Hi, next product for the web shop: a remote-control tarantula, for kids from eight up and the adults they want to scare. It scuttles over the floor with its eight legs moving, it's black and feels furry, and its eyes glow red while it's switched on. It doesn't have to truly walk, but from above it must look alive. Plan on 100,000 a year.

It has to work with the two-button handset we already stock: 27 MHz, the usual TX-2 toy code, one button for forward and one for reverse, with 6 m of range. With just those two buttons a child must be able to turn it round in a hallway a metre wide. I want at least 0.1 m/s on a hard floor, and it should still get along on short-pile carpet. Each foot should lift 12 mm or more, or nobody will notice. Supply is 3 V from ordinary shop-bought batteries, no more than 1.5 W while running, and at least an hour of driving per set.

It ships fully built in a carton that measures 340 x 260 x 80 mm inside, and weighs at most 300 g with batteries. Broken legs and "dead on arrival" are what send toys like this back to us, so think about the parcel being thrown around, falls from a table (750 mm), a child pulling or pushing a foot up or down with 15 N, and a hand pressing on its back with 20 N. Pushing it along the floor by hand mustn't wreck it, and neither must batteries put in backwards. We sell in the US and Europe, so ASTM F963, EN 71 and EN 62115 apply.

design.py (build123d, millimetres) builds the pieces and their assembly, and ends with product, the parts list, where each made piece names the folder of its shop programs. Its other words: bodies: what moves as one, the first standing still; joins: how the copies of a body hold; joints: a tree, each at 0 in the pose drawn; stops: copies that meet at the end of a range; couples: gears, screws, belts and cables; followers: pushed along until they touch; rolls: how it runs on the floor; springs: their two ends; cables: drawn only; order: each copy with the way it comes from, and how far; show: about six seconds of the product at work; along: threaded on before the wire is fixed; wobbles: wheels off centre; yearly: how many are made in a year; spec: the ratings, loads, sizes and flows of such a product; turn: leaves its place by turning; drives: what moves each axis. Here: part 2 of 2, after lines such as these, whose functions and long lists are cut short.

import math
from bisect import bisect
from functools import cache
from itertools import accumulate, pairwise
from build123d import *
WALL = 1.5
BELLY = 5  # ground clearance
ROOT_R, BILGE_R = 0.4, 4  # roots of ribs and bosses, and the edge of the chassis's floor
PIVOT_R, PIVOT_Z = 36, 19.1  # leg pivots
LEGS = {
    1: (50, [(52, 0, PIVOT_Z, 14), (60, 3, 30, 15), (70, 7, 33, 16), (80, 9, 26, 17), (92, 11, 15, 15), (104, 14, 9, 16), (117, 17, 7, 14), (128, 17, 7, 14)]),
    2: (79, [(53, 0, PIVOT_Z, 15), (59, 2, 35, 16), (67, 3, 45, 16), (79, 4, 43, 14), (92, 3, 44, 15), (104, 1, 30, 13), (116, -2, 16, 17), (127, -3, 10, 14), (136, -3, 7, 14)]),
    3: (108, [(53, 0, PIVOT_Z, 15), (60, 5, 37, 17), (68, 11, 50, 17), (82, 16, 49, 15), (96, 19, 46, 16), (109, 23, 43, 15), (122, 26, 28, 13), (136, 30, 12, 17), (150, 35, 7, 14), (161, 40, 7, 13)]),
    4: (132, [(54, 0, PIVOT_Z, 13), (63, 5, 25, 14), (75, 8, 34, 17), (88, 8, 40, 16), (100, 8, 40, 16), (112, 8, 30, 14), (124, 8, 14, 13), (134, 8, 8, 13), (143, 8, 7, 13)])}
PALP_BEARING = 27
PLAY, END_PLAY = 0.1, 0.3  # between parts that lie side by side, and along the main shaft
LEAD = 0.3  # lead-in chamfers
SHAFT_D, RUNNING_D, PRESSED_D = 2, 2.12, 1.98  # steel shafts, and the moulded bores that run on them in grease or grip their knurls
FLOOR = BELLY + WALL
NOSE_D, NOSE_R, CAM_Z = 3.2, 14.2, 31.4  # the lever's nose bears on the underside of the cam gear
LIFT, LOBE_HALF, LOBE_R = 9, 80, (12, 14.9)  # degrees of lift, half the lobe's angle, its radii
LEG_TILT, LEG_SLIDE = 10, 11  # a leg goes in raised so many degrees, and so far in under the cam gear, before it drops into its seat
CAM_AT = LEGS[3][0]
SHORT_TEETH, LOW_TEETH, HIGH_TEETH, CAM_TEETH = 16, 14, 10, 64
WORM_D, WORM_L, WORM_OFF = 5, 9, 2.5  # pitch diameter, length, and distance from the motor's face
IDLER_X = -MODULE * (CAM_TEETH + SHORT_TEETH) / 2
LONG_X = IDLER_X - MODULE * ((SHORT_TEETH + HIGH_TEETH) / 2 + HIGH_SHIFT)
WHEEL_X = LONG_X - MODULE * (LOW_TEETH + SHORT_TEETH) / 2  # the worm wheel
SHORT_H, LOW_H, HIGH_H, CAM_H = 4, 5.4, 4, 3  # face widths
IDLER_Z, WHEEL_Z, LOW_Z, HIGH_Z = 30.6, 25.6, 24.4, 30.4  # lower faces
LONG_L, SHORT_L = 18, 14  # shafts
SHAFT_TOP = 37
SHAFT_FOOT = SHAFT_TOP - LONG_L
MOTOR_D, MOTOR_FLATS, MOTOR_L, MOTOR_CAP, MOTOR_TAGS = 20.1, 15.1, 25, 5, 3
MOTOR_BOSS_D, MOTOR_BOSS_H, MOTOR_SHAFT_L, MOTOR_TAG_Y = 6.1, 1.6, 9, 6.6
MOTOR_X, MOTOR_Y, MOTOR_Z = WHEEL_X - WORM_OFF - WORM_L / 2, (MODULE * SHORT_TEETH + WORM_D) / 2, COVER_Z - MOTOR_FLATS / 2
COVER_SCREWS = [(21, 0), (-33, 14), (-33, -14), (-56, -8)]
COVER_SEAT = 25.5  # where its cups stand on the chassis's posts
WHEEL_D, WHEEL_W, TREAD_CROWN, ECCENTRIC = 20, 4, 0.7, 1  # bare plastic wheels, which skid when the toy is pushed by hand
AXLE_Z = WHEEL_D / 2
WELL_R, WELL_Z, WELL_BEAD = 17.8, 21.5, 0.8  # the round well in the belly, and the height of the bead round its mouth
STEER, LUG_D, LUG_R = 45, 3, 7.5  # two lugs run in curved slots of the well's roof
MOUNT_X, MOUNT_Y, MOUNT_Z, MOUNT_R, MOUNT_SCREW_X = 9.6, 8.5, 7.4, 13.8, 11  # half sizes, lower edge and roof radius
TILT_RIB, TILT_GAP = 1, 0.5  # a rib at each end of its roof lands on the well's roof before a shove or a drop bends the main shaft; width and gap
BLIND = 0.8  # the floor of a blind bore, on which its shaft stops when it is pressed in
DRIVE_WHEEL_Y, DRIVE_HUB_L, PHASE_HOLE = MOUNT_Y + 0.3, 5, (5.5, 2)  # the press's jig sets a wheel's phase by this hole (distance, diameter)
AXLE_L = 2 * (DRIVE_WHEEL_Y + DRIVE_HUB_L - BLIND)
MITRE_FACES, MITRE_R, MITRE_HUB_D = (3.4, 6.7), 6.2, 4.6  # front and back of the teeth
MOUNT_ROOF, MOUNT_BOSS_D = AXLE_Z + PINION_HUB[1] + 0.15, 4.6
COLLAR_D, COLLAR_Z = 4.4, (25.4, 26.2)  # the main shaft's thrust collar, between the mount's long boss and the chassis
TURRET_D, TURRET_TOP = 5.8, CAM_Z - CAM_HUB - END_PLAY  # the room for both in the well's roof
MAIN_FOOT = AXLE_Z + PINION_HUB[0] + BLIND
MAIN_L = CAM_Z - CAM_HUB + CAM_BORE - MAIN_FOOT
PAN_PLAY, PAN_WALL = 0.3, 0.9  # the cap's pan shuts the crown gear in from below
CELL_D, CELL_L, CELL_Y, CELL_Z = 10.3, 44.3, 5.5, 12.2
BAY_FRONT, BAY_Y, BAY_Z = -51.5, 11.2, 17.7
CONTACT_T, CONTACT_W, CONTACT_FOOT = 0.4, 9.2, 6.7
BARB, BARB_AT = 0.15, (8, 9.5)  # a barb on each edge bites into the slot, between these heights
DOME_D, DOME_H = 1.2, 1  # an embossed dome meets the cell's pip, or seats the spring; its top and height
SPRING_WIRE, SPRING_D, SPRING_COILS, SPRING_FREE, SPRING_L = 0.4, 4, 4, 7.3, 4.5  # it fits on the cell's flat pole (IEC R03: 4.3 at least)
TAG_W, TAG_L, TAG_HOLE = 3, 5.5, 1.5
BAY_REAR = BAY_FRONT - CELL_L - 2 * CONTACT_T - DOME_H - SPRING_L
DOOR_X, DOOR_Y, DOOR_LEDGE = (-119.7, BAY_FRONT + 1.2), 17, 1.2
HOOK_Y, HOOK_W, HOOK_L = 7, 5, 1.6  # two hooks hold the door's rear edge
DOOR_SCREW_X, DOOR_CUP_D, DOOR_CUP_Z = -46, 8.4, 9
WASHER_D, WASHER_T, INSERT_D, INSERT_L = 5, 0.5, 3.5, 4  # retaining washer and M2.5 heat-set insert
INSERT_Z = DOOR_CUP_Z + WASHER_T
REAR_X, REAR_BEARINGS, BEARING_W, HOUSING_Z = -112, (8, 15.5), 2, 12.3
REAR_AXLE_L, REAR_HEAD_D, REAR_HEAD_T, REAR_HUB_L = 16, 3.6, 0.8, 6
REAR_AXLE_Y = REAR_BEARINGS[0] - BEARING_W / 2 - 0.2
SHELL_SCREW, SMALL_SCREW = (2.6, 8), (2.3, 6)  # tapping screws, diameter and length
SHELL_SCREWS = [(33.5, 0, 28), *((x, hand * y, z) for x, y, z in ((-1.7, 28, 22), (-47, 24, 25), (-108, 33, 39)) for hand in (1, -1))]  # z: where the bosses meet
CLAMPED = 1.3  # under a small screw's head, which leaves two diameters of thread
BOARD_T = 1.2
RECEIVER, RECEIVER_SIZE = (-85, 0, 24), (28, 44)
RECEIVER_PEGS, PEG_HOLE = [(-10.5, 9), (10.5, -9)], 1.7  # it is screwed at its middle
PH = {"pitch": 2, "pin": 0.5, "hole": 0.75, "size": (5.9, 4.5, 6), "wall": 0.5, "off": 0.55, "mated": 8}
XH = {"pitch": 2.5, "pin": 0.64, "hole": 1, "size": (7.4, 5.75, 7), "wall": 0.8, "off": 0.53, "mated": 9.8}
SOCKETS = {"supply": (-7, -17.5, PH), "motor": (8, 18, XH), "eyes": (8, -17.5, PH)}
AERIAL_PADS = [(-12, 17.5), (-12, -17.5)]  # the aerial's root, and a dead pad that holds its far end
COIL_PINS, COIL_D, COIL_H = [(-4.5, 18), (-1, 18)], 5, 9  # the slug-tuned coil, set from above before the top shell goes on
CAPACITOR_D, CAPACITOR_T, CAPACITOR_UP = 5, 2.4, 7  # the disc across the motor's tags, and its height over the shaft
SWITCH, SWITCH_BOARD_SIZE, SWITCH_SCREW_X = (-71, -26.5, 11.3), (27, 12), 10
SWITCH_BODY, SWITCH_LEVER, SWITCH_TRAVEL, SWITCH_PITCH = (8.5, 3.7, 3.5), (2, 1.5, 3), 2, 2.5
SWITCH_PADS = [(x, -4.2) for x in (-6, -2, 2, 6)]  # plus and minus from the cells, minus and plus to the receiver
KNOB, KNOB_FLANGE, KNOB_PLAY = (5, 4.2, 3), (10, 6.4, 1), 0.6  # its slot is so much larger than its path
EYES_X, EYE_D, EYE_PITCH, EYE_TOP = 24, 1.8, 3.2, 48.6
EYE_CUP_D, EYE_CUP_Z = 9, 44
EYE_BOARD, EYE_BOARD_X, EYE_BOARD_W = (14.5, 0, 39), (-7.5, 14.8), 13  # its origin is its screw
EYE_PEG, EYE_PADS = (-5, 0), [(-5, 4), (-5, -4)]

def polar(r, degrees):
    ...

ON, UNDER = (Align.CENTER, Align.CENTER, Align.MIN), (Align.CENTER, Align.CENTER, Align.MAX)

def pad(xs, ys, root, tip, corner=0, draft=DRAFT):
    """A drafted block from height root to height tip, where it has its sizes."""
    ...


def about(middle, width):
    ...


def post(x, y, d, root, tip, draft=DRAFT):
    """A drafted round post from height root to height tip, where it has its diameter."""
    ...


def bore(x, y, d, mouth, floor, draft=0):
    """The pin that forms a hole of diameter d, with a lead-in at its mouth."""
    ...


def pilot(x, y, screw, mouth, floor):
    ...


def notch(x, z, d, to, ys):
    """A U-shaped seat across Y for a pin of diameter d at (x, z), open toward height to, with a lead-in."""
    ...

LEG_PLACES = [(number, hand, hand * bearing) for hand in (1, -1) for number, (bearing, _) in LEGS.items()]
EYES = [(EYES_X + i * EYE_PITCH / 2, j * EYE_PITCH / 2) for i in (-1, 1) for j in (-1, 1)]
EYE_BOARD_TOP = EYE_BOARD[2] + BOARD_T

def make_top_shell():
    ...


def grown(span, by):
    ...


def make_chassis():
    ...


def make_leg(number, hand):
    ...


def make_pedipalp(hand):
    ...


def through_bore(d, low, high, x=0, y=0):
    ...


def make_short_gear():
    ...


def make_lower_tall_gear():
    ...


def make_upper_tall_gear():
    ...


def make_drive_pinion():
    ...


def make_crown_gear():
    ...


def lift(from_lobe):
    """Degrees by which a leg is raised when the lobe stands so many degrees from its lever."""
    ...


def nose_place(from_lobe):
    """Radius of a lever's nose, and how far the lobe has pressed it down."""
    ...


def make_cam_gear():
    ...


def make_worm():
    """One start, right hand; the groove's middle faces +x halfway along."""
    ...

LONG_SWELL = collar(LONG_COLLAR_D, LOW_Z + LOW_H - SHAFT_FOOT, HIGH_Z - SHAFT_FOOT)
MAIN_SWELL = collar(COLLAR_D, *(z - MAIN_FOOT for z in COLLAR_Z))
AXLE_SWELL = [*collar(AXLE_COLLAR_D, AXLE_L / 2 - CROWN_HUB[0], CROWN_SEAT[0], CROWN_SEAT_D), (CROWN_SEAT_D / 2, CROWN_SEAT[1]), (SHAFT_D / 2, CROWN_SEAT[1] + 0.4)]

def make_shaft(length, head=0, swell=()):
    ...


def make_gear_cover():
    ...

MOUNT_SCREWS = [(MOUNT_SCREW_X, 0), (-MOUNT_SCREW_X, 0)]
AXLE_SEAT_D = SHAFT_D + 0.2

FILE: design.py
def tilt_ribs(root):
    """Two arcs just inside the ends of the mount's roof."""
    r = MOUNT_R - ROOT_R
    with BuildPart() as ribs:
        add(post(0, 0, 2 * r, root, WELL_Z - TILT_GAP))
        add(post(0, 0, 2 * (r - TILT_RIB), WELL_Z, root), mode=Mode.SUBTRACT)
        add(pad((-WELL_R, WELL_R), grown((-MOUNT_Y, MOUNT_Y), -ROOT_R), root, WELL_Z), mode=Mode.INTERSECT)
    return ribs.part


def make_axle_mount():
    top, inner = MOUNT_ROOF + WALL, (about(0, 2 * (MOUNT_X - WALL)), about(0, 2 * (MOUNT_Y - WALL)))
    with BuildPart() as mount:
        with BuildSketch(Plane.XY.offset(MOUNT_ROOF)):
            Circle(MOUNT_R)
            Rectangle(3 * MOUNT_R, 2 * MOUNT_Y + 0.3, mode=Mode.INTERSECT)
        extrude(amount=WALL)
        add(pad((-MOUNT_X, MOUNT_X), (-MOUNT_Y, MOUNT_Y), MOUNT_ROOF, MOUNT_Z, 3, 0.5))
        add([post(x, y, 2 * SMALL_SCREW[0], MOUNT_ROOF, MOUNT_Z, 0.5) for x, y in MOUNT_SCREWS])
        add(pad(*inner, MOUNT_Z - 1, MOUNT_ROOF, 1.5, 0.5), mode=Mode.SUBTRACT)
        add([post(way * LUG_R, 0, LUG_D, top, WELL_Z + WALL, 0.5) for way in (1, -1)])
        chamfer(mount.edges().group_by(Axis.Z)[-1], LEAD)
        add([post(0, 0, MOUNT_BOSS_D, top, COLLAR_Z[0]), tilt_ribs(top)])
        add([through_bore(RUNNING_D, MOUNT_ROOF, COLLAR_Z[0]), *(pilot(x, y, SMALL_SCREW, MOUNT_Z, MOUNT_ROOF) for x, y in MOUNT_SCREWS)], mode=Mode.SUBTRACT)
        add(notch(0, AXLE_Z - 0.05, AXLE_SEAT_D, MOUNT_Z, (-MOUNT_R, MOUNT_R)), mode=Mode.SUBTRACT)
    return mount.part


def gear_pan(wall, top):
    """The room round the crown gear's lower part, grown by a wall, up to the height top."""
    r, ys = MITRE_R + PAN_PLAY + wall, grown(MITRE_FACES, PAN_PLAY + wall)
    with BuildPart() as pan:
        add(pad(about(0, 2 * r + 1), ys, top, AXLE_Z - r - 1, draft=1))
        with Locations(Location((0, 0, AXLE_Z), (90, 0, 0))):
            Cylinder(r, 4 * MOUNT_Y, mode=Mode.INTERSECT)
    return pan.part


def make_axle_cap():
    """Shuts the mount from below: two tongues enter its notches, and a pan covers the crown gear."""
    face = MOUNT_Z - CLAMPED
    with BuildPart() as cap:
        with BuildSketch(Plane.XY.offset(face)):
            Circle(MOUNT_R)
            Rectangle(3 * MOUNT_R, 2 * MOUNT_Y, mode=Mode.INTERSECT)
            with Locations(*MOUNT_SCREWS):
                Circle(SMALL_SCREW[0] / 2 + PLAY, mode=Mode.SUBTRACT)
        extrude(amount=CLAMPED)
        for hand in (1, -1):
            add(pad(about(0, AXLE_SEAT_D - 0.3), (hand * (MOUNT_Y - 1.2), hand * MOUNT_Y), MOUNT_Z, AXLE_Z - SHAFT_D / 2 - PLAY, draft=0))
        add(gear_pan(PAN_WALL, face))
        add(gear_pan(0, MOUNT_Z), mode=Mode.SUBTRACT)
    return cap.part


def crowned_disc(middle, x=0):
    """A wheel's crowned rim and its web, about the height middle."""
    r, (low, high), web = WHEEL_D / 2, about(middle, WHEEL_W), about(middle, 1.4)
    with BuildPart() as disc:
        with BuildSketch(Plane.XZ):
            with BuildLine():
                Polyline((r - TREAD_CROWN, high), (r - 1.7, high), (r - 1.9, web[1]), (0, web[1]), (0, web[0]), (r - 1.9, web[0]), (r - 1.7, low), (r - TREAD_CROWN, low))
                ThreePointArc((r - TREAD_CROWN, low), (r, middle), (r - TREAD_CROWN, high))
            make_face()
        revolve(axis=Axis.Z)
    return disc.part.moved(Location((x, 0, 0)))


def wheel_hub(middle, length):
    return [post(0, 0, 4.6, middle, end, 1) for end in (0, length)]


def make_drive_wheel():
    """Built about its blind bore, which lies off the rim's centre."""
    with BuildPart() as wheel:
        add([crowned_disc(WHEEL_W / 2, ECCENTRIC), *wheel_hub(WHEEL_W / 2, DRIVE_HUB_L)])
        add(bore(0, 0, PRESSED_D, 0, DRIVE_HUB_L - BLIND), mode=Mode.SUBTRACT)
        with Locations((PHASE_HOLE[0], 0)):
            Hole(PHASE_HOLE[1] / 2)
    return wheel.part


def make_rear_wheel():
    """Pressed on until its axle's end is flush."""
    middle = REAR_HUB_L - WHEEL_W / 2
    with BuildPart() as wheel:
        add([crowned_disc(middle), *wheel_hub(middle, REAR_HUB_L)])
        add(through_bore(PRESSED_D, 0, REAR_HUB_L), mode=Mode.SUBTRACT)
    return wheel.part


def rear_bearings(root):
    """Four ribs with half the rear axles' seats; door and housing each carry one set."""
    with BuildPart() as ribs:
        add([pad(about(REAR_X, 7), about(hand * y, BEARING_W), root, AXLE_Z) for y in REAR_BEARINGS for hand in (1, -1)])
        with Locations(Location((REAR_X, 0, AXLE_Z), (90, 0, 0))):
            Cylinder(AXLE_SEAT_D / 2, 2 * DOOR_Y, mode=Mode.SUBTRACT)
    return ribs.part


def make_battery_door():
    with BuildPart() as door:
        add([pad(DOOR_X, (-DOOR_Y, DOOR_Y), BELLY, FLOOR, 2, 2), pad((DOOR_X[1] - 1, DOOR_SCREW_X - 1.5), about(0, DOOR_CUP_D - 1.4), BELLY, FLOOR, draft=2)])
        add([post(DOOR_SCREW_X, 0, DOOR_CUP_D - 0.2, BELLY, DOOR_CUP_Z, 1), post(REAR_X, 0, 2 * SMALL_SCREW[0], FLOOR - 1, HOUSING_Z)])
        add(rear_bearings(FLOOR))
        for hand in (1, -1):
            add(pad((BAY_REAR + 6, BAY_FRONT - 6), about(hand * CELL_Y, 1.2), FLOOR, CELL_Z - CELL_D / 2 - PLAY))
            with BuildSketch(Plane.XZ.offset(-hand * HOOK_Y)):
                x = DOOR_X[0]
                Polygon((x, FLOOR), (x + 2.6, FLOOR), (x + 2.4, FLOOR + 1.3), (x - HOOK_L, FLOOR + 1.3), (x - HOOK_L, FLOOR + PLAY + LEAD), (x - HOOK_L + LEAD, FLOOR + PLAY), (x, FLOOR + PLAY), align=None)
            extrude(amount=HOOK_W / 2, both=True)
        add([post(DOOR_SCREW_X, 0, 5.5, BELLY - 1, DOOR_CUP_Z - WALL, 1), post(DOOR_SCREW_X, 0, 2.7, BELLY, DOOR_CUP_Z + 1, 0),
             pilot(REAR_X, 0, SMALL_SCREW, HOUSING_Z, FLOOR)], mode=Mode.SUBTRACT)
    return door.part


def make_rear_wheel_housing():
    half = REAR_BEARINGS[1] + BEARING_W / 2 + PLAY
    with BuildPart() as housing:
        add(pad(about(REAR_X, 9.8), (-half, half), HOUSING_Z, HOUSING_Z + CLAMPED, draft=0))
        add(rear_bearings(HOUSING_Z))
        add([pad(about(REAR_X + way * 4.25, 1.1), (-half + 0.2, half - 0.2), HOUSING_Z, AXLE_Z - 1.5) for way in (1, -1)])
        add([pad(about(REAR_X + way * 3.6, 1), about(hand * y, BEARING_W), HOUSING_Z, AXLE_Z) for way in (1, -1) for y in REAR_BEARINGS for hand in (1, -1)])
        with Locations((REAR_X, 0, HOUSING_Z)):
            Hole(SMALL_SCREW[0] / 2 + PLAY)
    return housing.part


# ---------------------------------------------------------------- electrics

CONTACT_H, DOME_AT = BAY_Z - CONTACT_FOOT, CELL_Z - CONTACT_FOOT


def contact(domes, width, tag):
    """A barbed plate in XY, with a dome toward +z at each cell."""
    with BuildPart() as plate:
        with BuildSketch():
            RectangleRounded(width, CONTACT_H, 0.4, align=(Align.CENTER, Align.MIN))
            for hand in (1, -1):
                Polygon(*[(hand * x, y) for x, y in ((width / 2, BARB_AT[0]), (width / 2 + BARB, BARB_AT[0]), (width / 2, BARB_AT[1]))][::hand], align=None)
            with Locations((0, CONTACT_H)):
                if tag:
                    Rectangle(TAG_W, TAG_L, align=(Align.CENTER, Align.MIN))
            with Locations((0, CONTACT_H + TAG_L - TAG_HOLE - 0.2) if tag else (0, CONTACT_H / 2)):
                Circle(TAG_HOLE / 2, mode=Mode.SUBTRACT)
        extrude(amount=CONTACT_T)
        for z, mode in ((CONTACT_T, Mode.ADD), (0, Mode.SUBTRACT)):
            with Locations(*((x, DOME_AT, z) for x in domes)):
                Cone(DOME_D / 2 + DOME_H, DOME_D / 2, DOME_H, align=ON, mode=mode)
    return plate.part


def make_battery_contact():
    return contact([0], CONTACT_W, True)


def make_bridge_contact():
    return contact([-CELL_Y, CELL_Y], 2 * CELL_Y + CONTACT_W, False)


def make_cell_spring():
    return make_ring(SPRING_D, SPRING_D - 2 * SPRING_WIRE, SPRING_L, ON)


def make_switch_cover():
    """The slider that caps the switch's lever and shuts its slot in the belly."""
    with BuildPart() as cover:
        add(pad(*(about(0, size) for size in KNOB_FLANGE[:2]), 0, KNOB_FLANGE[2], 1, 0))
        add(pad(*(about(0, size) for size in KNOB[:2]), 0, -KNOB[2], 0.6))
        add(pad(*(about(0, size + PLAY) for size in SWITCH_LEVER[:2]), KNOB_FLANGE[2] + 1, 1 - KNOB[2]), mode=Mode.SUBTRACT)
    return cover.part


def make_eye_piece():
    """A clear cup over the lamp, with four eyes that look through the head."""
    height = EYE_CUP_Z - EYE_BOARD_TOP
    with BuildPart() as eyes:
        add(post(0, 0, EYE_CUP_D, 0, height, 1))
        add(post(0, 0, EYE_CUP_D - 2.4, -1, height - 1.2, 1), mode=Mode.SUBTRACT)
        for x, y in EYES:
            top = EYE_TOP - EYE_BOARD_TOP - 0.5 * (x > EYES_X)
            with BuildSketch(Plane.XZ.offset(-y).shift_origin((x - EYES_X, y, 0))):
                with BuildLine():
                    Polyline((0, top), (0, height), (EYE_D / 2 + 0.05, height), (EYE_D / 2, top - EYE_D / 2))
                    RadiusArc((EYE_D / 2, top - EYE_D / 2), (0, top), -EYE_D / 2)
                make_face()
            revolve(axis=Axis((x - EYES_X, y, 0), (0, 0, 1)))
    return eyes.part


def bare_board(xs, width, thickness, holes):
    with BuildPart() as board:
        with BuildSketch():
            with Locations((sum(xs) / 2, 0)):
                RectangleRounded(xs[1] - xs[0], width, 1.5)
            for x, y, d in holes:
                with Locations((x, y)):
                    Circle(d / 2, mode=Mode.SUBTRACT)
        extrude(amount=thickness)
    return board.part


SCREW_HOLE, WIRE_HOLE = SMALL_SCREW[0] + 0.2, 0.9


def socket_pin(name, pole):
    """Where a socket's first (pole -1) or second (1) pin stands on the receiver."""
    x, y, series = SOCKETS[name]
    return x + pole * series["pitch"] / 2, y


def make_receiver_board():
    leads = [(*socket_pin(name, pole), series["hole"]) for name, (*_, series) in SOCKETS.items() for pole in (1, -1)]
    holes = [(0, 0, SCREW_HOLE), *((*at, PEG_HOLE) for at in RECEIVER_PEGS), *((*at, WIRE_HOLE) for at in AERIAL_PADS + COIL_PINS), *leads]
    return bare_board(about(0, RECEIVER_SIZE[0]), RECEIVER_SIZE[1], BOARD_T, holes)


def make_switch_board():
    holes = [*((way * SWITCH_SCREW_X, 0, SCREW_HOLE) for way in (1, -1)), *((k * SWITCH_PITCH, 0, WIRE_HOLE) for k in (-1, 0, 1)), *((*at, WIRE_HOLE) for at in SWITCH_PADS)]
    return bare_board(about(0, SWITCH_BOARD_SIZE[0]), SWITCH_BOARD_SIZE[1], BOARD_T, holes)


def make_eye_board():
    return bare_board(EYE_BOARD_X, EYE_BOARD_W, BOARD_T, [(0, 0, SCREW_HOLE), (*EYE_PEG, PEG_HOLE), *((*at, WIRE_HOLE) for at in EYE_PADS)])


# ---------------------------------------------------------------- bought parts

def make_motor():
    with BuildPart() as motor:
        for inset, start, length in ((0, 0, MOTOR_L - MOTOR_CAP), (1, MOTOR_CAP - MOTOR_L, MOTOR_CAP)):
            with BuildSketch(Plane.XY.offset(start)):
                Circle((MOTOR_D - inset) / 2)
                Rectangle(MOTOR_D + 1, MOTOR_FLATS - inset, mode=Mode.INTERSECT)
            extrude(amount=-length)
        fillet(motor.faces().sort_by(Axis.Z)[-1].edges(), 0.9)
        Cylinder(MOTOR_BOSS_D / 2, MOTOR_BOSS_H, align=ON)
        Cylinder(SHAFT_D / 2 + 0.02, 2 * MOTOR_BOSS_H + 2, mode=Mode.SUBTRACT)
        with Locations((0, 0, -MOTOR_L)):
            Cylinder(MOTOR_BOSS_D / 2, MOTOR_TAGS / 2, align=UNDER)
            with Locations((MOTOR_TAG_Y, 0), (-MOTOR_TAG_Y, 0)):
                Box(0.4, 2, MOTOR_TAGS, align=UNDER)
    return motor.part


def make_motor_shaft():
    with BuildPart() as shaft:
        with Locations((0, 0, MOTOR_SHAFT_L)):
            Cylinder(SHAFT_D / 2, MOTOR_SHAFT_L + MOTOR_BOSS_H + 0.9, align=UNDER)
        chamfer(shaft.edges().group_by(Axis.Z)[-1], 0.2)
    return shaft.part


def make_motor_capacitor():
    """A ceramic disc, in the motor's frame; its leads end on the inner faces of the tags."""
    wire, tag = 0.25, MOTOR_TAG_Y - 0.2
    with BuildPart() as capacitor:
        with Locations((0, -CAPACITOR_UP)):
            Cylinder(CAPACITOR_D / 2, CAPACITOR_T)
        fillet(capacitor.edges().filter_by(GeomType.CIRCLE), 1)
        for hand in (1, -1):
            with BuildLine() as way:
                FilletPolyline((hand, 1 - CAPACITOR_UP), (hand * (tag - wire), -3), (hand * (tag - wire), 1), radius=1)
            with BuildSketch(Plane(way.line @ 0, z_dir=way.line % 0)):
                Circle(wire)
            sweep(path=way.line)
    return capacitor.part


def make_cell():
    with BuildPart() as cell:
        Cylinder(CELL_D / 2, CELL_L - 1.2, align=ON)
        chamfer(cell.edges().filter_by(GeomType.CIRCLE), 0.4)
        Cylinder(1.85, CELL_L, align=ON)
    return cell.part


def make_switch():
    length, width, height = SWITCH_BODY
    with BuildPart() as body:
        Box(length - 0.4, width - 0.4, height, align=ON)
        with Locations((0, 0, height)):
            Box(length, width, height - 0.8, align=UNDER)  # steel frame
            Box(SWITCH_LEVER[0] + SWITCH_TRAVEL + 0.2, SWITCH_LEVER[1] + 0.2, 2, mode=Mode.SUBTRACT)
        with GridLocations(SWITCH_PITCH, 0, 3, 1):
            Box(0.6, 0.4, 3.2, align=UNDER)
    return body.part


def make_switch_lever():
    with BuildPart() as lever:
        with Locations((-SWITCH_TRAVEL / 2, 0, SWITCH_BODY[2] - 0.95)):
            Box(*SWITCH_LEVER[:2], SWITCH_LEVER[2] + 0.95, align=ON)
    return lever.part


SOCKET_FLOOR, SOCKET_TAIL = 1.5, 3.4


def make_socket(series):
    """JST B2B-PH-K or B2B-XH-A, about its two pins."""
    (length, width, height), wall = series["size"], series["wall"]
    with BuildPart() as socket:
        with Locations((0, -series["off"])):
            Box(length, width, height, align=ON)
            with Locations((0, 0, SOCKET_FLOOR)):
                Box(length - 2 * wall, width - 2 * wall, height, align=ON, mode=Mode.SUBTRACT)
            with Locations((0, width / 2, SOCKET_FLOOR + 1)):
                Box(1.2, 2, height, align=ON, mode=Mode.SUBTRACT)
        with GridLocations(series["pitch"], 0, 2, 1):
            Box(series["pin"], series["pin"], SOCKET_TAIL, align=UNDER)
    return socket.part


def make_plug(series):
    """JST PHR-2 or XHP-2, with its key."""
    (length, width, height), wall = series["size"], series["wall"]
    with BuildPart() as plug:
        with Locations((0, -series["off"])):
            with Locations((0, 0, SOCKET_FLOOR)):
                Box(length - 2 * wall + 0.04, width - 2 * wall, height - 1, align=ON)
            with Locations((0, 0, series["mated"])):
                Box(length - PLAY, width, series["mated"] - height - PLAY, align=UNDER)
            with Locations((0, width / 2 - wall + 0.2, SOCKET_FLOOR + 1.2)):
                Box(1, 0.6, height - 2.4, align=ON)
    return plug.part


def make_screw(d, length, head_d, head_h, point):
    """A pan-head screw with a cross recess."""
    with BuildPart() as screw:
        with BuildSketch(Plane.XZ):
            with BuildLine():
                Polyline((head_d / 3, head_h), (0, head_h), (0, -length), (max(d / 2 - point, d / 10), -length), (d / 2, point - length), (d / 2, 0), (head_d / 2, 0), (head_d / 2, head_h / 2))
                RadiusArc((head_d / 2, head_h / 2), (head_d / 3, head_h), -head_h)
            make_face()
        revolve(axis=Axis.Z)
        with Locations((0, 0, head_h)):
            for turn in (0, 90):
                Box(d, d / 5, head_h, rotation=(0, 0, turn), mode=Mode.SUBTRACT)
    return screw.part


def make_tapping_screw(d, length):
    return make_screw(d, length, 1.9 * d, 0.83 * d, 0.8 * d)


def make_ring(outside, hole, height, align):
    with BuildPart() as ring:
        Cylinder(outside / 2, height, align=align)
        Hole(hole / 2)
    return ring.part


# ---------------------------------------------------------------- assembly

def meshed(angle, teeth, other_teeth, bearing):
    """The turn at which a gear meshes with one that stands at angle, and from which it lies at that bearing."""
    return bearing + 180 + (180 + (bearing - angle) * teeth) / other_teeth


def leg_place(number, hand):
    bearing = hand * LEGS[number][0]
    return Rot(0, 0, bearing) * Pos(PIVOT_R, 0, PIVOT_Z) * Rot(0, -lift(bearing - CAM_AT), 0) * Pos(-PIVOT_R, 0, -PIVOT_Z)


def facing(origin, z_dir, x_dir=(1, 0, 0)):
    return Location(Plane(origin, x_dir=x_dir, z_dir=z_dir))


def on_receiver(x, y, z=0):
    return RECEIVER[0] + x, RECEIVER[1] + y, RECEIVER[2] + BOARD_T + z


def socket_place(name):
    return Pos(on_receiver(*SOCKETS[name][:2]))


UP, DOWN, FORE, AFT, LEFT, RIGHT = (0, 0, 1), (0, 0, -1), (1, 0, 0), (-1, 0, 0), (0, 1, 0), (0, -1, 0)
IDLER_AT = meshed(CAM_AT, CAM_TEETH, SHORT_TEETH, 180)
SLIDER = (SWITCH[0] + SWITCH_TRAVEL / 2, SWITCH[1])  # switched on
REAR_WHEEL_Y = REAR_AXLE_Y + REAR_AXLE_L - REAR_HUB_L
SPRING_SEATS = [((BAY_REAR + CONTACT_T, CELL_Y, CELL_Z), FORE), ((BAY_FRONT - CONTACT_T, -CELL_Y, CELL_Z), AFT)]

if __name__ == "__main__":
    short_gear, short_shaft, rear_axle = make_short_gear(), make_shaft(SHORT_L), make_shaft(REAR_AXLE_L, REAR_HEAD_T)
    drive_wheel, rear_wheel, battery_contact, cell_spring = make_drive_wheel(), make_rear_wheel(), make_battery_contact(), make_cell_spring()
    cell, socket, plug, shell_screw, small_screw = make_cell(), make_socket(PH), make_plug(PH), make_tapping_screw(*SHELL_SCREW), make_tapping_screw(*SMALL_SCREW)
    motor_place = facing((MOTOR_X, MOTOR_Y, MOTOR_Z), FORE, RIGHT)
    assembly = Compound(children=[
        Location() * make_chassis(),  # Chassis-1
        Location() * make_top_shell(),  # Top shell-1
        leg_place(1, 1) * make_leg(1, 1),  # Left leg 1-1
        leg_place(2, 1) * make_leg(2, 1),  # Left leg 2-1
        leg_place(3, 1) * make_leg(3, 1),  # Left leg 3-1
        leg_place(4, 1) * make_leg(4, 1),  # Left leg 4-1
        leg_place(1, -1) * make_leg(1, -1),  # Right leg 1-1
        leg_place(2, -1) * make_leg(2, -1),  # Right leg 2-1
        leg_place(3, -1) * make_leg(3, -1),  # Right leg 3-1
        leg_place(4, -1) * make_leg(4, -1),  # Right leg 4-1
        Rot(0, 0, PALP_BEARING) * make_pedipalp(1),  # Left pedipalp-1
        Rot(0, 0, -PALP_BEARING) * make_pedipalp(-1),  # Right pedipalp-1
        Pos(EYES_X, 0, EYE_BOARD_TOP) * make_eye_piece(),  # Eye piece-1
        Pos(EYE_BOARD) * make_eye_board(),  # Eye board-1
        motor_place * make_motor(),  # Motor-1
        motor_place * make_motor_shaft(),  # Motor shaft-1
        motor_place * Pos(0, 0, -MOTOR_L - MOTOR_TAGS / 2) * make_motor_capacitor(),  # Motor capacitor-1
        motor_place * Pos(0, 0, WORM_OFF) * make_worm(),  # Worm-1
        Pos(WHEEL_X, 0, WHEEL_Z) * Rot(0, 0, 90) * short_gear,  # Short gear-1
        Pos(IDLER_X, 0, IDLER_Z) * Rot(0, 0, IDLER_AT) * short_gear,  # Short gear-2
        Pos(WHEEL_X, 0, SHAFT_FOOT) * short_shaft,  # Short shaft-1
        Pos(IDLER_X, 0, SHAFT_TOP - SHORT_L) * short_shaft,  # Short shaft-2
        Pos(LONG_X, 0, SHAFT_FOOT) * make_shaft(LONG_L, swell=LONG_SWELL),  # Long shaft-1
        Pos(LONG_X, 0, LOW_Z) * Rot(0, 0, meshed(90, SHORT_TEETH, LOW_TEETH, 0)) * make_lower_tall_gear(),  # Lower tall gear-1
        Pos(LONG_X, 0, HIGH_Z) * Rot(0, 0, meshed(IDLER_AT, SHORT_TEETH, HIGH_TEETH, 180)) * make_upper_tall_gear(),  # Upper tall gear-1
        Pos(0, 0, MAIN_FOOT) * make_shaft(MAIN_L, swell=MAIN_SWELL),  # Main shaft-1
        Pos(0, 0, CAM_Z) * Rot(0, 0, CAM_AT) * make_cam_gear(),  # Cam gear-1
        facing((0, 0, AXLE_Z), UP, LEFT) * make_drive_pinion(),  # Drive pinion-1
        Location() * make_gear_cover(),  # Gear cover-1
        Location() * make_axle_mount(),  # Axle mount-1
        Location() * make_axle_cap(),  # Axle cap-1
        facing((0, -AXLE_L / 2, AXLE_Z), LEFT) * make_shaft(AXLE_L, swell=AXLE_SWELL),  # Drive axle-1
        facing((0, 0, AXLE_Z), LEFT, DOWN) * make_crown_gear(),  # Crown gear-1
        *[facing((0, hand * DRIVE_WHEEL_Y, AXLE_Z), (0, hand, 0), (hand, 0, 0)) * drive_wheel for hand in (1, -1)],  # Drive wheel
        Location() * make_battery_door(),  # Battery door-1
        Location() * make_rear_wheel_housing(),  # Rear wheel housing-1
        *[facing((REAR_X, hand * REAR_AXLE_Y, AXLE_Z), (0, hand, 0)) * rear_axle for hand in (1, -1)],  # Rear axle
        *[facing((REAR_X, hand * REAR_WHEEL_Y, AXLE_Z), (0, hand, 0)) * rear_wheel for hand in (1, -1)],  # Rear wheel
        *[facing((BAY_REAR, hand * CELL_Y, CONTACT_FOOT), FORE, LEFT) * battery_contact for hand in (1, -1)],  # Battery contact
        facing((BAY_FRONT, 0, CONTACT_FOOT), AFT, RIGHT) * make_bridge_contact(),  # Bridge contact-1
        *[facing(at, way, LEFT) * cell_spring for at, way in SPRING_SEATS],  # Cell spring
        *[facing(at, way, LEFT) * Pos(0, 0, SPRING_L) * cell for at, way in SPRING_SEATS],  # Cell
        Pos(RECEIVER) * make_receiver_board(),  # Receiver board-1
        *[socket_place(name) * socket for name in ("supply", "eyes")],  # Socket
        *[socket_place(name) * plug for name in ("supply", "eyes")],  # Plug
        socket_place("motor") * make_socket(XH),  # Motor socket-1
        socket_place("motor") * make_plug(XH),  # Motor plug-1
        Pos(SWITCH) * make_switch_board(),  # Switch board-1
        facing(SWITCH, DOWN, AFT) * make_switch(),  # Slide switch-1
        facing(SWITCH, DOWN, AFT) * make_switch_lever(),  # Switch lever-1
        Pos(*SLIDER, FLOOR + PLAY) * make_switch_cover(),  # Switch cover-1
        facing((DOOR_SCREW_X, 0, INSERT_Z), DOWN) * make_ring(INSERT_D, 2.5, INSERT_L, UNDER),  # Threaded insert-1
        Pos(DOOR_SCREW_X, 0, DOOR_CUP_Z) * make_ring(WASHER_D, 2.5, WASHER_T, ON),  # Door washer-1
        facing((DOOR_SCREW_X, 0, DOOR_CUP_Z - WALL), DOWN) * make_screw(2.5, 6, 5, 2.1, 0.3),  # Door screw-1
        *[facing((x, y, z - WALL), DOWN) * shell_screw for x, y, z in SHELL_SCREWS],  # Shell screw
        *[Pos(x, y, COVER_SEAT + CLAMPED) * small_screw for x, y in COVER_SCREWS],  # Small screw
        *[Pos(SWITCH[0] + way * SWITCH_SCREW_X, SWITCH[1], SWITCH[2] + BOARD_T) * small_screw for way in (1, -1)],  # Small screw
        *[facing((x, y, MOUNT_Z - CLAMPED), DOWN) * small_screw for x, y in MOUNT_SCREWS],  # Small screw
        Pos(on_receiver(0, 0)) * small_screw,  # Small screw-9
        facing(EYE_BOARD, DOWN) * small_screw,  # Small screw-10
        Pos(REAR_X, 0, HOUSING_Z + CLAMPED) * small_screw,  # Small screw-11
    ])


def made(name, material, finish):
    return {name: {"folder": name.lower().replace(" ", "_"), "material": material, "finish": finish}}


def copies(name, *numbers):
    return [f"{name}-{number}" for number in numbers]


def put(names, way, travel):
    return {"put": names if isinstance(names, list) else [names], "from": way, "travel": travel}


def group(name, first, *steps):
    return {"group": name, "steps": [{"put": first}, *steps]}

def slid_in(name, bearing):
    """A leg's way into the finished gearbox: raised, its nose slid in under the cam gear, then lowered into its seat, where the nose keeps it."""
    under_nose = (*polar(nose_place(bearing - CAM_AT)[0], bearing), PIVOT_Z)
    return {"put": [f"{name}-1"], "turn": {"at": under_nose, "axis": (*polar(1, bearing - 90), 0), "angle": LEG_TILT}, "path": [(*polar(LEG_SLIDE, bearing), 0), (0, 0, 50)]}


def hinge(name, moves, at, axis, on="frame", **more):
    return {"name": name, "type": "hinge", "on": on, "moves": moves, "at": at, "axis": axis, **more}


def lead(colour, *points, d=1):
    return {"d": d, "finish": f"{colour} plastic", "through": [["frame", at, way] for at, way in points]}


def plug_end(name, pole):
    return on_receiver(*socket_pin(name, pole), SOCKETS[name][2]["mated"])


def switch_pad(k):
    return SWITCH[0] + SWITCH_PADS[k][0], SWITCH[1] + SWITCH_PADS[k][1], SWITCH[2] + BOARD_T


def eye_pad(k):
    return EYE_BOARD[0] + EYE_PADS[k][0], EYE_PADS[k][1], EYE_BOARD_TOP


def cell_tag(hand):
    return BAY_REAR + CONTACT_T / 2, hand * CELL_Y, BAY_Z + TAG_L


def motor_tag(hand):
    return MOTOR_X - MOTOR_L - MOTOR_TAGS + 1, MOTOR_Y + hand * MOTOR_TAG_Y, MOTOR_Z + 1


FLOCK = "#2a2a29 felt"  # black nylon pile, 1 mm. The shop's coat is its primer; a flocking works sprays on the glue and shoots in the fibres
BLACK, WHITE, NICKEL = "black plastic", "white plastic", "nickel"
LEG_NAMES = {f"{'Left' if hand > 0 else 'Right'} leg {number}": bearing for number, hand, bearing in LEG_PLACES}
PLUG_NAMES, SOCKET_NAMES = ([*copies(name, 1, 2), f"Motor {name.lower()}-1"] for name in ("Plug", "Socket"))
MOTOR_NAME, SWITCH_NAME = "small brushed DC motor 130, 3 V, 12000 rpm", "slide switch SPDT, 8.5 x 3.7, 2 mm travel, lever 3"
RATIO = SHORT_TEETH * LOW_TEETH / SHORT_TEETH * CAM_TEETH / HIGH_TEETH  # motor turns to one of the cam and of the wheels
MOTOR_RATED, MOTOR_STALL, MOTOR_RPM = 0.0007, 0.0024, 8000  # N m, and its speed under the rated load, behind 0.7 ohm of cells, fuse and transistors

product = {
    "name": "Remote-control tarantula",
    "yearly": 100000,
    "pieces": {
        **made("Top shell", "ABS", FLOCK), **made("Chassis", "ABS", BLACK),
        **{name: piece for leg in LEG_NAMES for name, piece in made(leg, "ABS", FLOCK).items()},
        **made("Left pedipalp", "TPE", FLOCK), **made("Right pedipalp", "TPE", FLOCK),
        **made("Eye piece", "PS", "clear"),
        **made("Worm", "PA6", WHITE), **made("Short gear", "acetal (POM)", WHITE), **made("Lower tall gear", "PA6", WHITE), **made("Upper tall gear", "PA6", WHITE),
        **made("Cam gear", "PA6", WHITE), **made("Drive pinion", "acetal (POM)", BLACK), **made("Crown gear", "PA6", BLACK),
        **{name: piece for shaft in ("Short shaft", "Long shaft", "Main shaft", "Drive axle", "Rear axle") for name, piece in made(shaft, "cold-heading steel C10C", NICKEL).items()},
        **made("Gear cover", "ABS", BLACK), **made("Axle mount", "acetal (POM)", BLACK), **made("Axle cap", "acetal (POM)", BLACK),
        **made("Drive wheel", "ABS", BLACK), **made("Rear wheel", "ABS", BLACK),
        **made("Battery door", "ABS", BLACK), **made("Rear wheel housing", "ABS", BLACK), **made("Switch cover", "ABS", "red plastic"),
        **made("Battery contact", "steel DC01", NICKEL), **made("Bridge contact", "steel DC01", NICKEL), **made("Cell spring", "spring steel", NICKEL),
        **made("Receiver board", "FR4", "green plastic"), **made("Switch board", "FR4", "green plastic"), **made("Eye board", "FR4", "green plastic"),
        "Motor": {"bought": MOTOR_NAME, "material": "steel", "finish": "zinc steel", "grams": 16.6},
        "Motor shaft": {"bought": MOTOR_NAME, "material": "steel", "finish": "steel", "grams": 0.27},
        "Slide switch": {"bought": SWITCH_NAME, "material": "zinc steel", "finish": "zinc steel", "grams": 0.24},
        "Switch lever": {"bought": SWITCH_NAME, "material": "pom", "finish": BLACK, "grams": 0.03},
        "Socket": {"bought": "board socket JST B2B-PH-K, 2 poles, 2 A", "material": "PA6", "finish": WHITE, "grams": 0.1},
        "Plug": {"bought": "crimp plug JST PHR-2, 2 poles, 2 A", "material": "PA6", "finish": WHITE, "grams": 0.1},
        "Motor socket": {"bought": "board socket JST B2B-XH-A, 2 poles, 3 A", "material": "PA6", "finish": WHITE, "grams": 0.2},
        "Motor plug": {"bought": "crimp plug JST XHP-2, 2 poles, 3 A", "material": "PA6", "finish": WHITE, "grams": 0.2},
        "Motor capacitor": {"bought": "ceramic disc capacitor 100 nF 50 V", "material": "ceramic", "finish": "#c8702a paint", "grams": 0.15},
        "Cell": {"bought": "CELL AAA"},
        "Threaded insert": {"bought": "INSERT M2.5x4"},
        "Door washer": {"bought": "retaining washer for M2.5, nylon", "material": "PA6", "finish": WHITE, "grams": 0.01},
        "Door screw": {"bought": "ISO7045 M2.5x6"},
        "Shell screw": {"bought": "TAPPING 2.6x8"},
        "Small screw": {"bought": "TAPPING 2.3x6"},
    },
    "bodies": {
        "frame": ["Chassis-1"],
        "rotor": ["Motor shaft-1", "Worm-1"],
        "worm wheel": ["Short gear-1"],
        "long shaft": ["Long shaft-1", "Lower tall gear-1", "Upper tall gear-1"],
        "idler": ["Short gear-2"],
        "cam": ["Main shaft-1", "Cam gear-1", "Drive pinion-1"],
        "swivel": ["Axle mount-1", "Axle cap-1", *copies("Small screw", 7, 8)],
        "axle": ["Drive axle-1", "Crown gear-1", *copies("Drive wheel", 1, 2)],
        "left rear wheel": ["Rear axle-1", "Rear wheel-1"],
        "right rear wheel": ["Rear axle-2", "Rear wheel-2"],
        "slider": ["Switch lever-1", "Switch cover-1"],
        **{name.lower(): [f"{name}-1"] for name in LEG_NAMES},
    },
    "joins": [
        ["Worm-1", "Motor shaft-1", "press"],  # the motor is ordered with a knurled shaft end, drawn plain
        # on knurls, which stand 0.05 over the shafts' diameter, so that they pass the running bores, and are drawn plain
        ["Lower tall gear-1", "Long shaft-1", "press"], ["Upper tall gear-1", "Long shaft-1", "press"], ["Cam gear-1", "Main shaft-1", "press"], ["Drive pinion-1", "Main shaft-1", "press"],
        *([name, "Drive axle-1", "press"] for name in ("Crown gear-1", *copies("Drive wheel", 1, 2))),
        *([f"Rear wheel-{k}", f"Rear axle-{k}", "press"] for k in (1, 2)), *([name, "Chassis-1", "press"] for name in copies("Short shaft", 1, 2)),
        ["Left pedipalp-1", "Chassis-1", "press"], ["Right pedipalp-1", "Chassis-1", "press"],  # the top shell shuts their tabs in
        ["Threaded insert-1", "Chassis-1", "press"],  # it is pressed in hot, and its knurls melt in
        *([*pair, "press"] for pair in zip(PLUG_NAMES, SOCKET_NAMES)),  # friction locks, which part by hand
        *([name, "Receiver board-1", "solder"] for name in SOCKET_NAMES), ["Slide switch-1", "Switch board-1", "solder"], ["Motor capacitor-1", "Motor-1", "solder"],
        ["Cell spring-1", "Battery contact-1", "solder"], ["Cell spring-2", "Bridge contact-1", "solder"],
    ],
    "joints": [
        hinge("motor", "rotor", (MOTOR_X, MOTOR_Y, MOTOR_Z), FORE),
        hinge("worm wheel", "worm wheel", (WHEEL_X, 0, WHEEL_Z + SHORT_H / 2), UP),
        hinge("long shaft", "long shaft", (LONG_X, 0, LOW_Z), UP),
        hinge("idler", "idler", (IDLER_X, 0, IDLER_Z + SHORT_H / 2), UP),
        hinge("cam", "cam", (0, 0, TURRET_TOP), UP),
        hinge("steering", "swivel", (0, 0, WELL_Z), UP, range=[0, STEER], holds_by="load"),  # the pinion's torque holds it at 0 going forward, and at the other stop in reverse
        hinge("drive axle", "axle", (0, 0, AXLE_Z), LEFT, on="swivel"),
        hinge("left rear wheel", "left rear wheel", (REAR_X, REAR_BEARINGS[1], AXLE_Z), LEFT),
        hinge("right rear wheel", "right rear wheel", (REAR_X, -REAR_BEARINGS[1], AXLE_Z), LEFT),
        {"name": "switch", "type": "slide", "on": "frame", "moves": "slider", "at": (*SLIDER, FLOOR), "axis": FORE, "range": [-SWITCH_TRAVEL, 0]},
        # a leg's range is the cam's lift; by hand it goes about a degree further each way, to the ends of its slot
        *(hinge(name.lower(), name.lower(), (*polar(PIVOT_R, bearing), PIVOT_Z), (*polar(1, bearing - 90), 0), range=[-lift(bearing - CAM_AT), LIFT - lift(bearing - CAM_AT)])
          for name, bearing in LEG_NAMES.items()),
    ],
    "stops": [{"joint": "steering", "at": at, "between": ["Axle mount-1", "Chassis-1"]} for at in (0, STEER)],
    "couples": [
        {"follows": "worm wheel", "drive": "motor", "ratio": 1 / SHORT_TEETH, "between": ["Short gear-1", "Worm-1"]},
        {"follows": "long shaft", "drive": "worm wheel", "ratio": -SHORT_TEETH / LOW_TEETH, "between": ["Lower tall gear-1", "Short gear-1"]},
        {"follows": "idler", "drive": "long shaft", "ratio": -HIGH_TEETH / SHORT_TEETH, "between": ["Short gear-2", "Upper tall gear-1"]},
        {"follows": "cam", "drive": "idler", "ratio": -SHORT_TEETH / CAM_TEETH, "between": ["Cam gear-1", "Short gear-2"]},
        # The crown gear rides on the swivel, so the axle follows cam less steering, and the cam turns along while the swivel swings
        {"follows": "drive axle", "drive": "cam", "ratio": -1, "between": ["Crown gear-1", "Drive pinion-1"]},
    ],
    "followers": [{"joint": name.lower(), "between": [f"{name}-1", "Cam gear-1"], "toward": -1} for name in LEG_NAMES],
    # The one motor drives all. At its rating it gives the main shaft 24 mN m (38 % through the greased train); the legs take 4 to 6, the axle 1.5 on a hard floor
    # and 6 on pile. So it runs at about 10300 rpm, and cam and wheels at 115 rpm, which is 0.12 m/s.
    "drives": [{"joint": "motor", "by": ["Motor-1", "Motor shaft-1"], "rated": MOTOR_RATED, "peak": MOTOR_STALL, "speed": 6 * MOTOR_RPM}],
    "springs": [{"copy": f"Cell spring-{k}", "from": ["frame", at], "to": ["frame", tuple(Vector(at) + Vector(way) * SPRING_L)]} for k, (at, way) in enumerate(SPRING_SEATS, 1)],
    "rolls": {"along": FORE, "wheels": [["drive axle", "Drive wheel-1"], ["drive axle", "Drive wheel-2"], ["left rear wheel", "Rear wheel-1"], ["right rear wheel", "Rear wheel-2"]],
              "driven_by": "drive axle", "wobbles": True},
    # Main rail: 3 V from two AAA cells, 0.35 A running and 1.5 A stalled, through the switch board's resettable fuse and 4 A transistor to the receiver's supply socket;
    # the slide switch works only that transistor's gate. The motor hangs on the receiver's H-bridge (4 A transistors) by two chokes and the motor plug, with a capacitor
    # across its tags; the eye lamp (12 mA) on the rail by the eyes' plug. Radio rail: 2.8 V, 1 mA, on the receiver behind a diode, a resistor and a store that bridges each start.
    # There is no brake, encoder or stop button: the bridge is off unless the handset sends, the worm stops the wheels, and the switch cuts all.
    # A dab of hot glue relieves each soldered end; it isn't drawn
    "cables": [
        lead("red", (cell_tag(-1), UP), ((BAY_REAR - 1, -11, 28), RIGHT), ((-97, -27, 26), (1, -0.3, 0)), ((-84, -30.5, 23), FORE), (switch_pad(0), DOWN)),
        lead("black", (cell_tag(1), UP), ((BAY_REAR - 2, -2, 33), RIGHT), ((-101, -20, 33), (0.3, -1, 0)), ((-83, -31, 29), (1, 0, -0.2)), (switch_pad(1), DOWN)),
        lead("black", (switch_pad(2), UP), ((-69, -30, 33), UP), ((-82, -26, 44), (-1, 0.3, 0)), (plug_end("supply", -1), DOWN)),
        lead("red", (switch_pad(3), UP), ((-65, -27, 30), (0, 0.2, 1)), ((-80, -22.5, 41), (-1, 0.2, 0)), (plug_end("supply", 1), DOWN)),
        lead("black", (plug_end("motor", 1), UP), ((-72, 15.5, 40), (1, -0.6, 0)), (motor_tag(1), DOWN)),
        lead("red", (plug_end("motor", -1), UP), ((-74, 9, 42), (0.5, -1, 0)), (motor_tag(-1), DOWN)),
        # the eyes' pair loops through the abdomen, so that the shells can lie side by side
        *(lead(colour, (plug_end("eyes", pole), UP), ((-84, -13, 48 + pole), (-1, 0.6, 0.4)), ((-94, 0, 54 + pole), LEFT), ((-80, 11, 54 + pole), FORE),
               ((-58, 4 + pole, 46), (1, -0.3, -0.5)), ((-42, pole, 40), FORE), ((-12, 3 * pole, 39.5), FORE), ((5, 4 * pole, 44), FORE), (eye_pad(pole < 0), DOWN))
          for colour, pole in (("red", 1), ("white", -1))),
        lead("yellow", (on_receiver(*AERIAL_PADS[0]), UP), ((-106, 20, 46), (-1, 0, 0.3)), ((-126, 0, 40), RIGHT), ((-106, -20, 46), (1, 0, -0.3)), (on_receiver(*AERIAL_PADS[1]), DOWN)),  # the aerial
    ],
    "order": [
        {"put": ["Chassis-1"]},
        put("Threaded insert-1", DOWN, 15),
        group("minus contact", ["Battery contact-1"], put("Cell spring-1", FORE, 10)), group("bridge", ["Bridge contact-1"], put("Cell spring-2", AFT, 10)),
        put("@minus contact", DOWN, 25), put("Battery contact-2", DOWN, 25), put("@bridge", DOWN, 25),
        put("Switch cover-1", UP, 40),
        group("switch", ["Switch board-1"], put(["Slide switch-1", "Switch lever-1"], DOWN, 10)), put("@switch", UP, 40), put(copies("Small screw", 5, 6), UP, 40),
        put(copies("Short shaft", 1, 2), UP, 30),
        group("swivel", ["Main shaft-1"], put("Axle mount-1", DOWN, 20), put("Drive pinion-1", DOWN, 15)), put("@swivel", DOWN, 35),
        put("Cam gear-1", UP, 30),  # pressed home, with the anvil under the pinion
        group("axle", ["Drive axle-1"], put("Crown gear-1", LEFT, 20), put("Drive wheel-1", LEFT, 10), put("Drive wheel-2", RIGHT, 10)),
        put("@axle", DOWN, 25), put("Axle cap-1", DOWN, 15), put(copies("Small screw", 7, 8), DOWN, 15),
        put("Short gear-1", UP, 30),
        group("motor", ["Motor-1", "Motor shaft-1"], put("Worm-1", FORE, 15), put("Motor capacitor-1", UP, 10)), put("@motor", UP, 40),
        group("long shaft", ["Long shaft-1"], put("Lower tall gear-1", DOWN, 15), put("Upper tall gear-1", UP, 15)), put("@long shaft", UP, 40),
        put("Short gear-2", UP, 30), put("Gear cover-1", UP, 40), put(copies("Small screw", 1, 2, 3, 4), UP, 40),
        group("receiver", ["Receiver board-1"], put(SOCKET_NAMES, UP, 10)), put("@receiver", UP, 30), put("Small screw-9", UP, 30), put(PLUG_NAMES, UP, 25),
        put(["Left pedipalp-1", "Right pedipalp-1"], UP, 50), *(slid_in(name, bearing) for name, bearing in LEG_NAMES.items()),
        group("top", ["Top shell-1"], put("Eye piece-1", DOWN, 35), put("Eye board-1", DOWN, 30), put("Small screw-10", DOWN, 30)), put("@top", UP, 60),
        put(copies("Shell screw", *range(1, len(SHELL_SCREWS) + 1)), DOWN, 50),
        put(copies("Cell", 1, 2), DOWN, 20),  # minus end first, against the spring
        group("left rear wheel", ["Rear axle-1"], put("Rear wheel-1", LEFT, 10)), group("right rear wheel", ["Rear axle-2"], put("Rear wheel-2", RIGHT, 10)),
        group("door", ["Battery door-1"], put("@left rear wheel", UP, 15), put("@right rear wheel", UP, 15), put("Rear wheel housing-1", UP, 15), put("Small screw-11", UP, 15), put("Door washer-1", UP, 10)),
        {"put": ["@door"], "turn": {"at": (DOOR_X[0], 0, FLOOR), "axis": LEFT, "angle": 6}, "path": [(HOOK_L + PLAY, 0, 0), (0, 0, -30)]},
        put("Door screw-1", DOWN, 15),
    ],
    "show": [{"light": True, "seconds": 0.3}, {"move": {"motor": 1800 * RATIO}, "seconds": 2.6, "steady": True}, {"move": {"motor": 1710 * RATIO}, "seconds": 0.4},
             {"move": {"motor": 1440 * RATIO, "steering": STEER}, "seconds": 0.6}, {"move": {"motor": 1710 * RATIO, "steering": 0}, "seconds": 0.6},
             {"move": {"motor": 3060 * RATIO}, "seconds": 2, "steady": True}],
    "spec": {"grams": 230, "volts": 3, "watts": 1.5},  # the mass with cells is an estimate
}
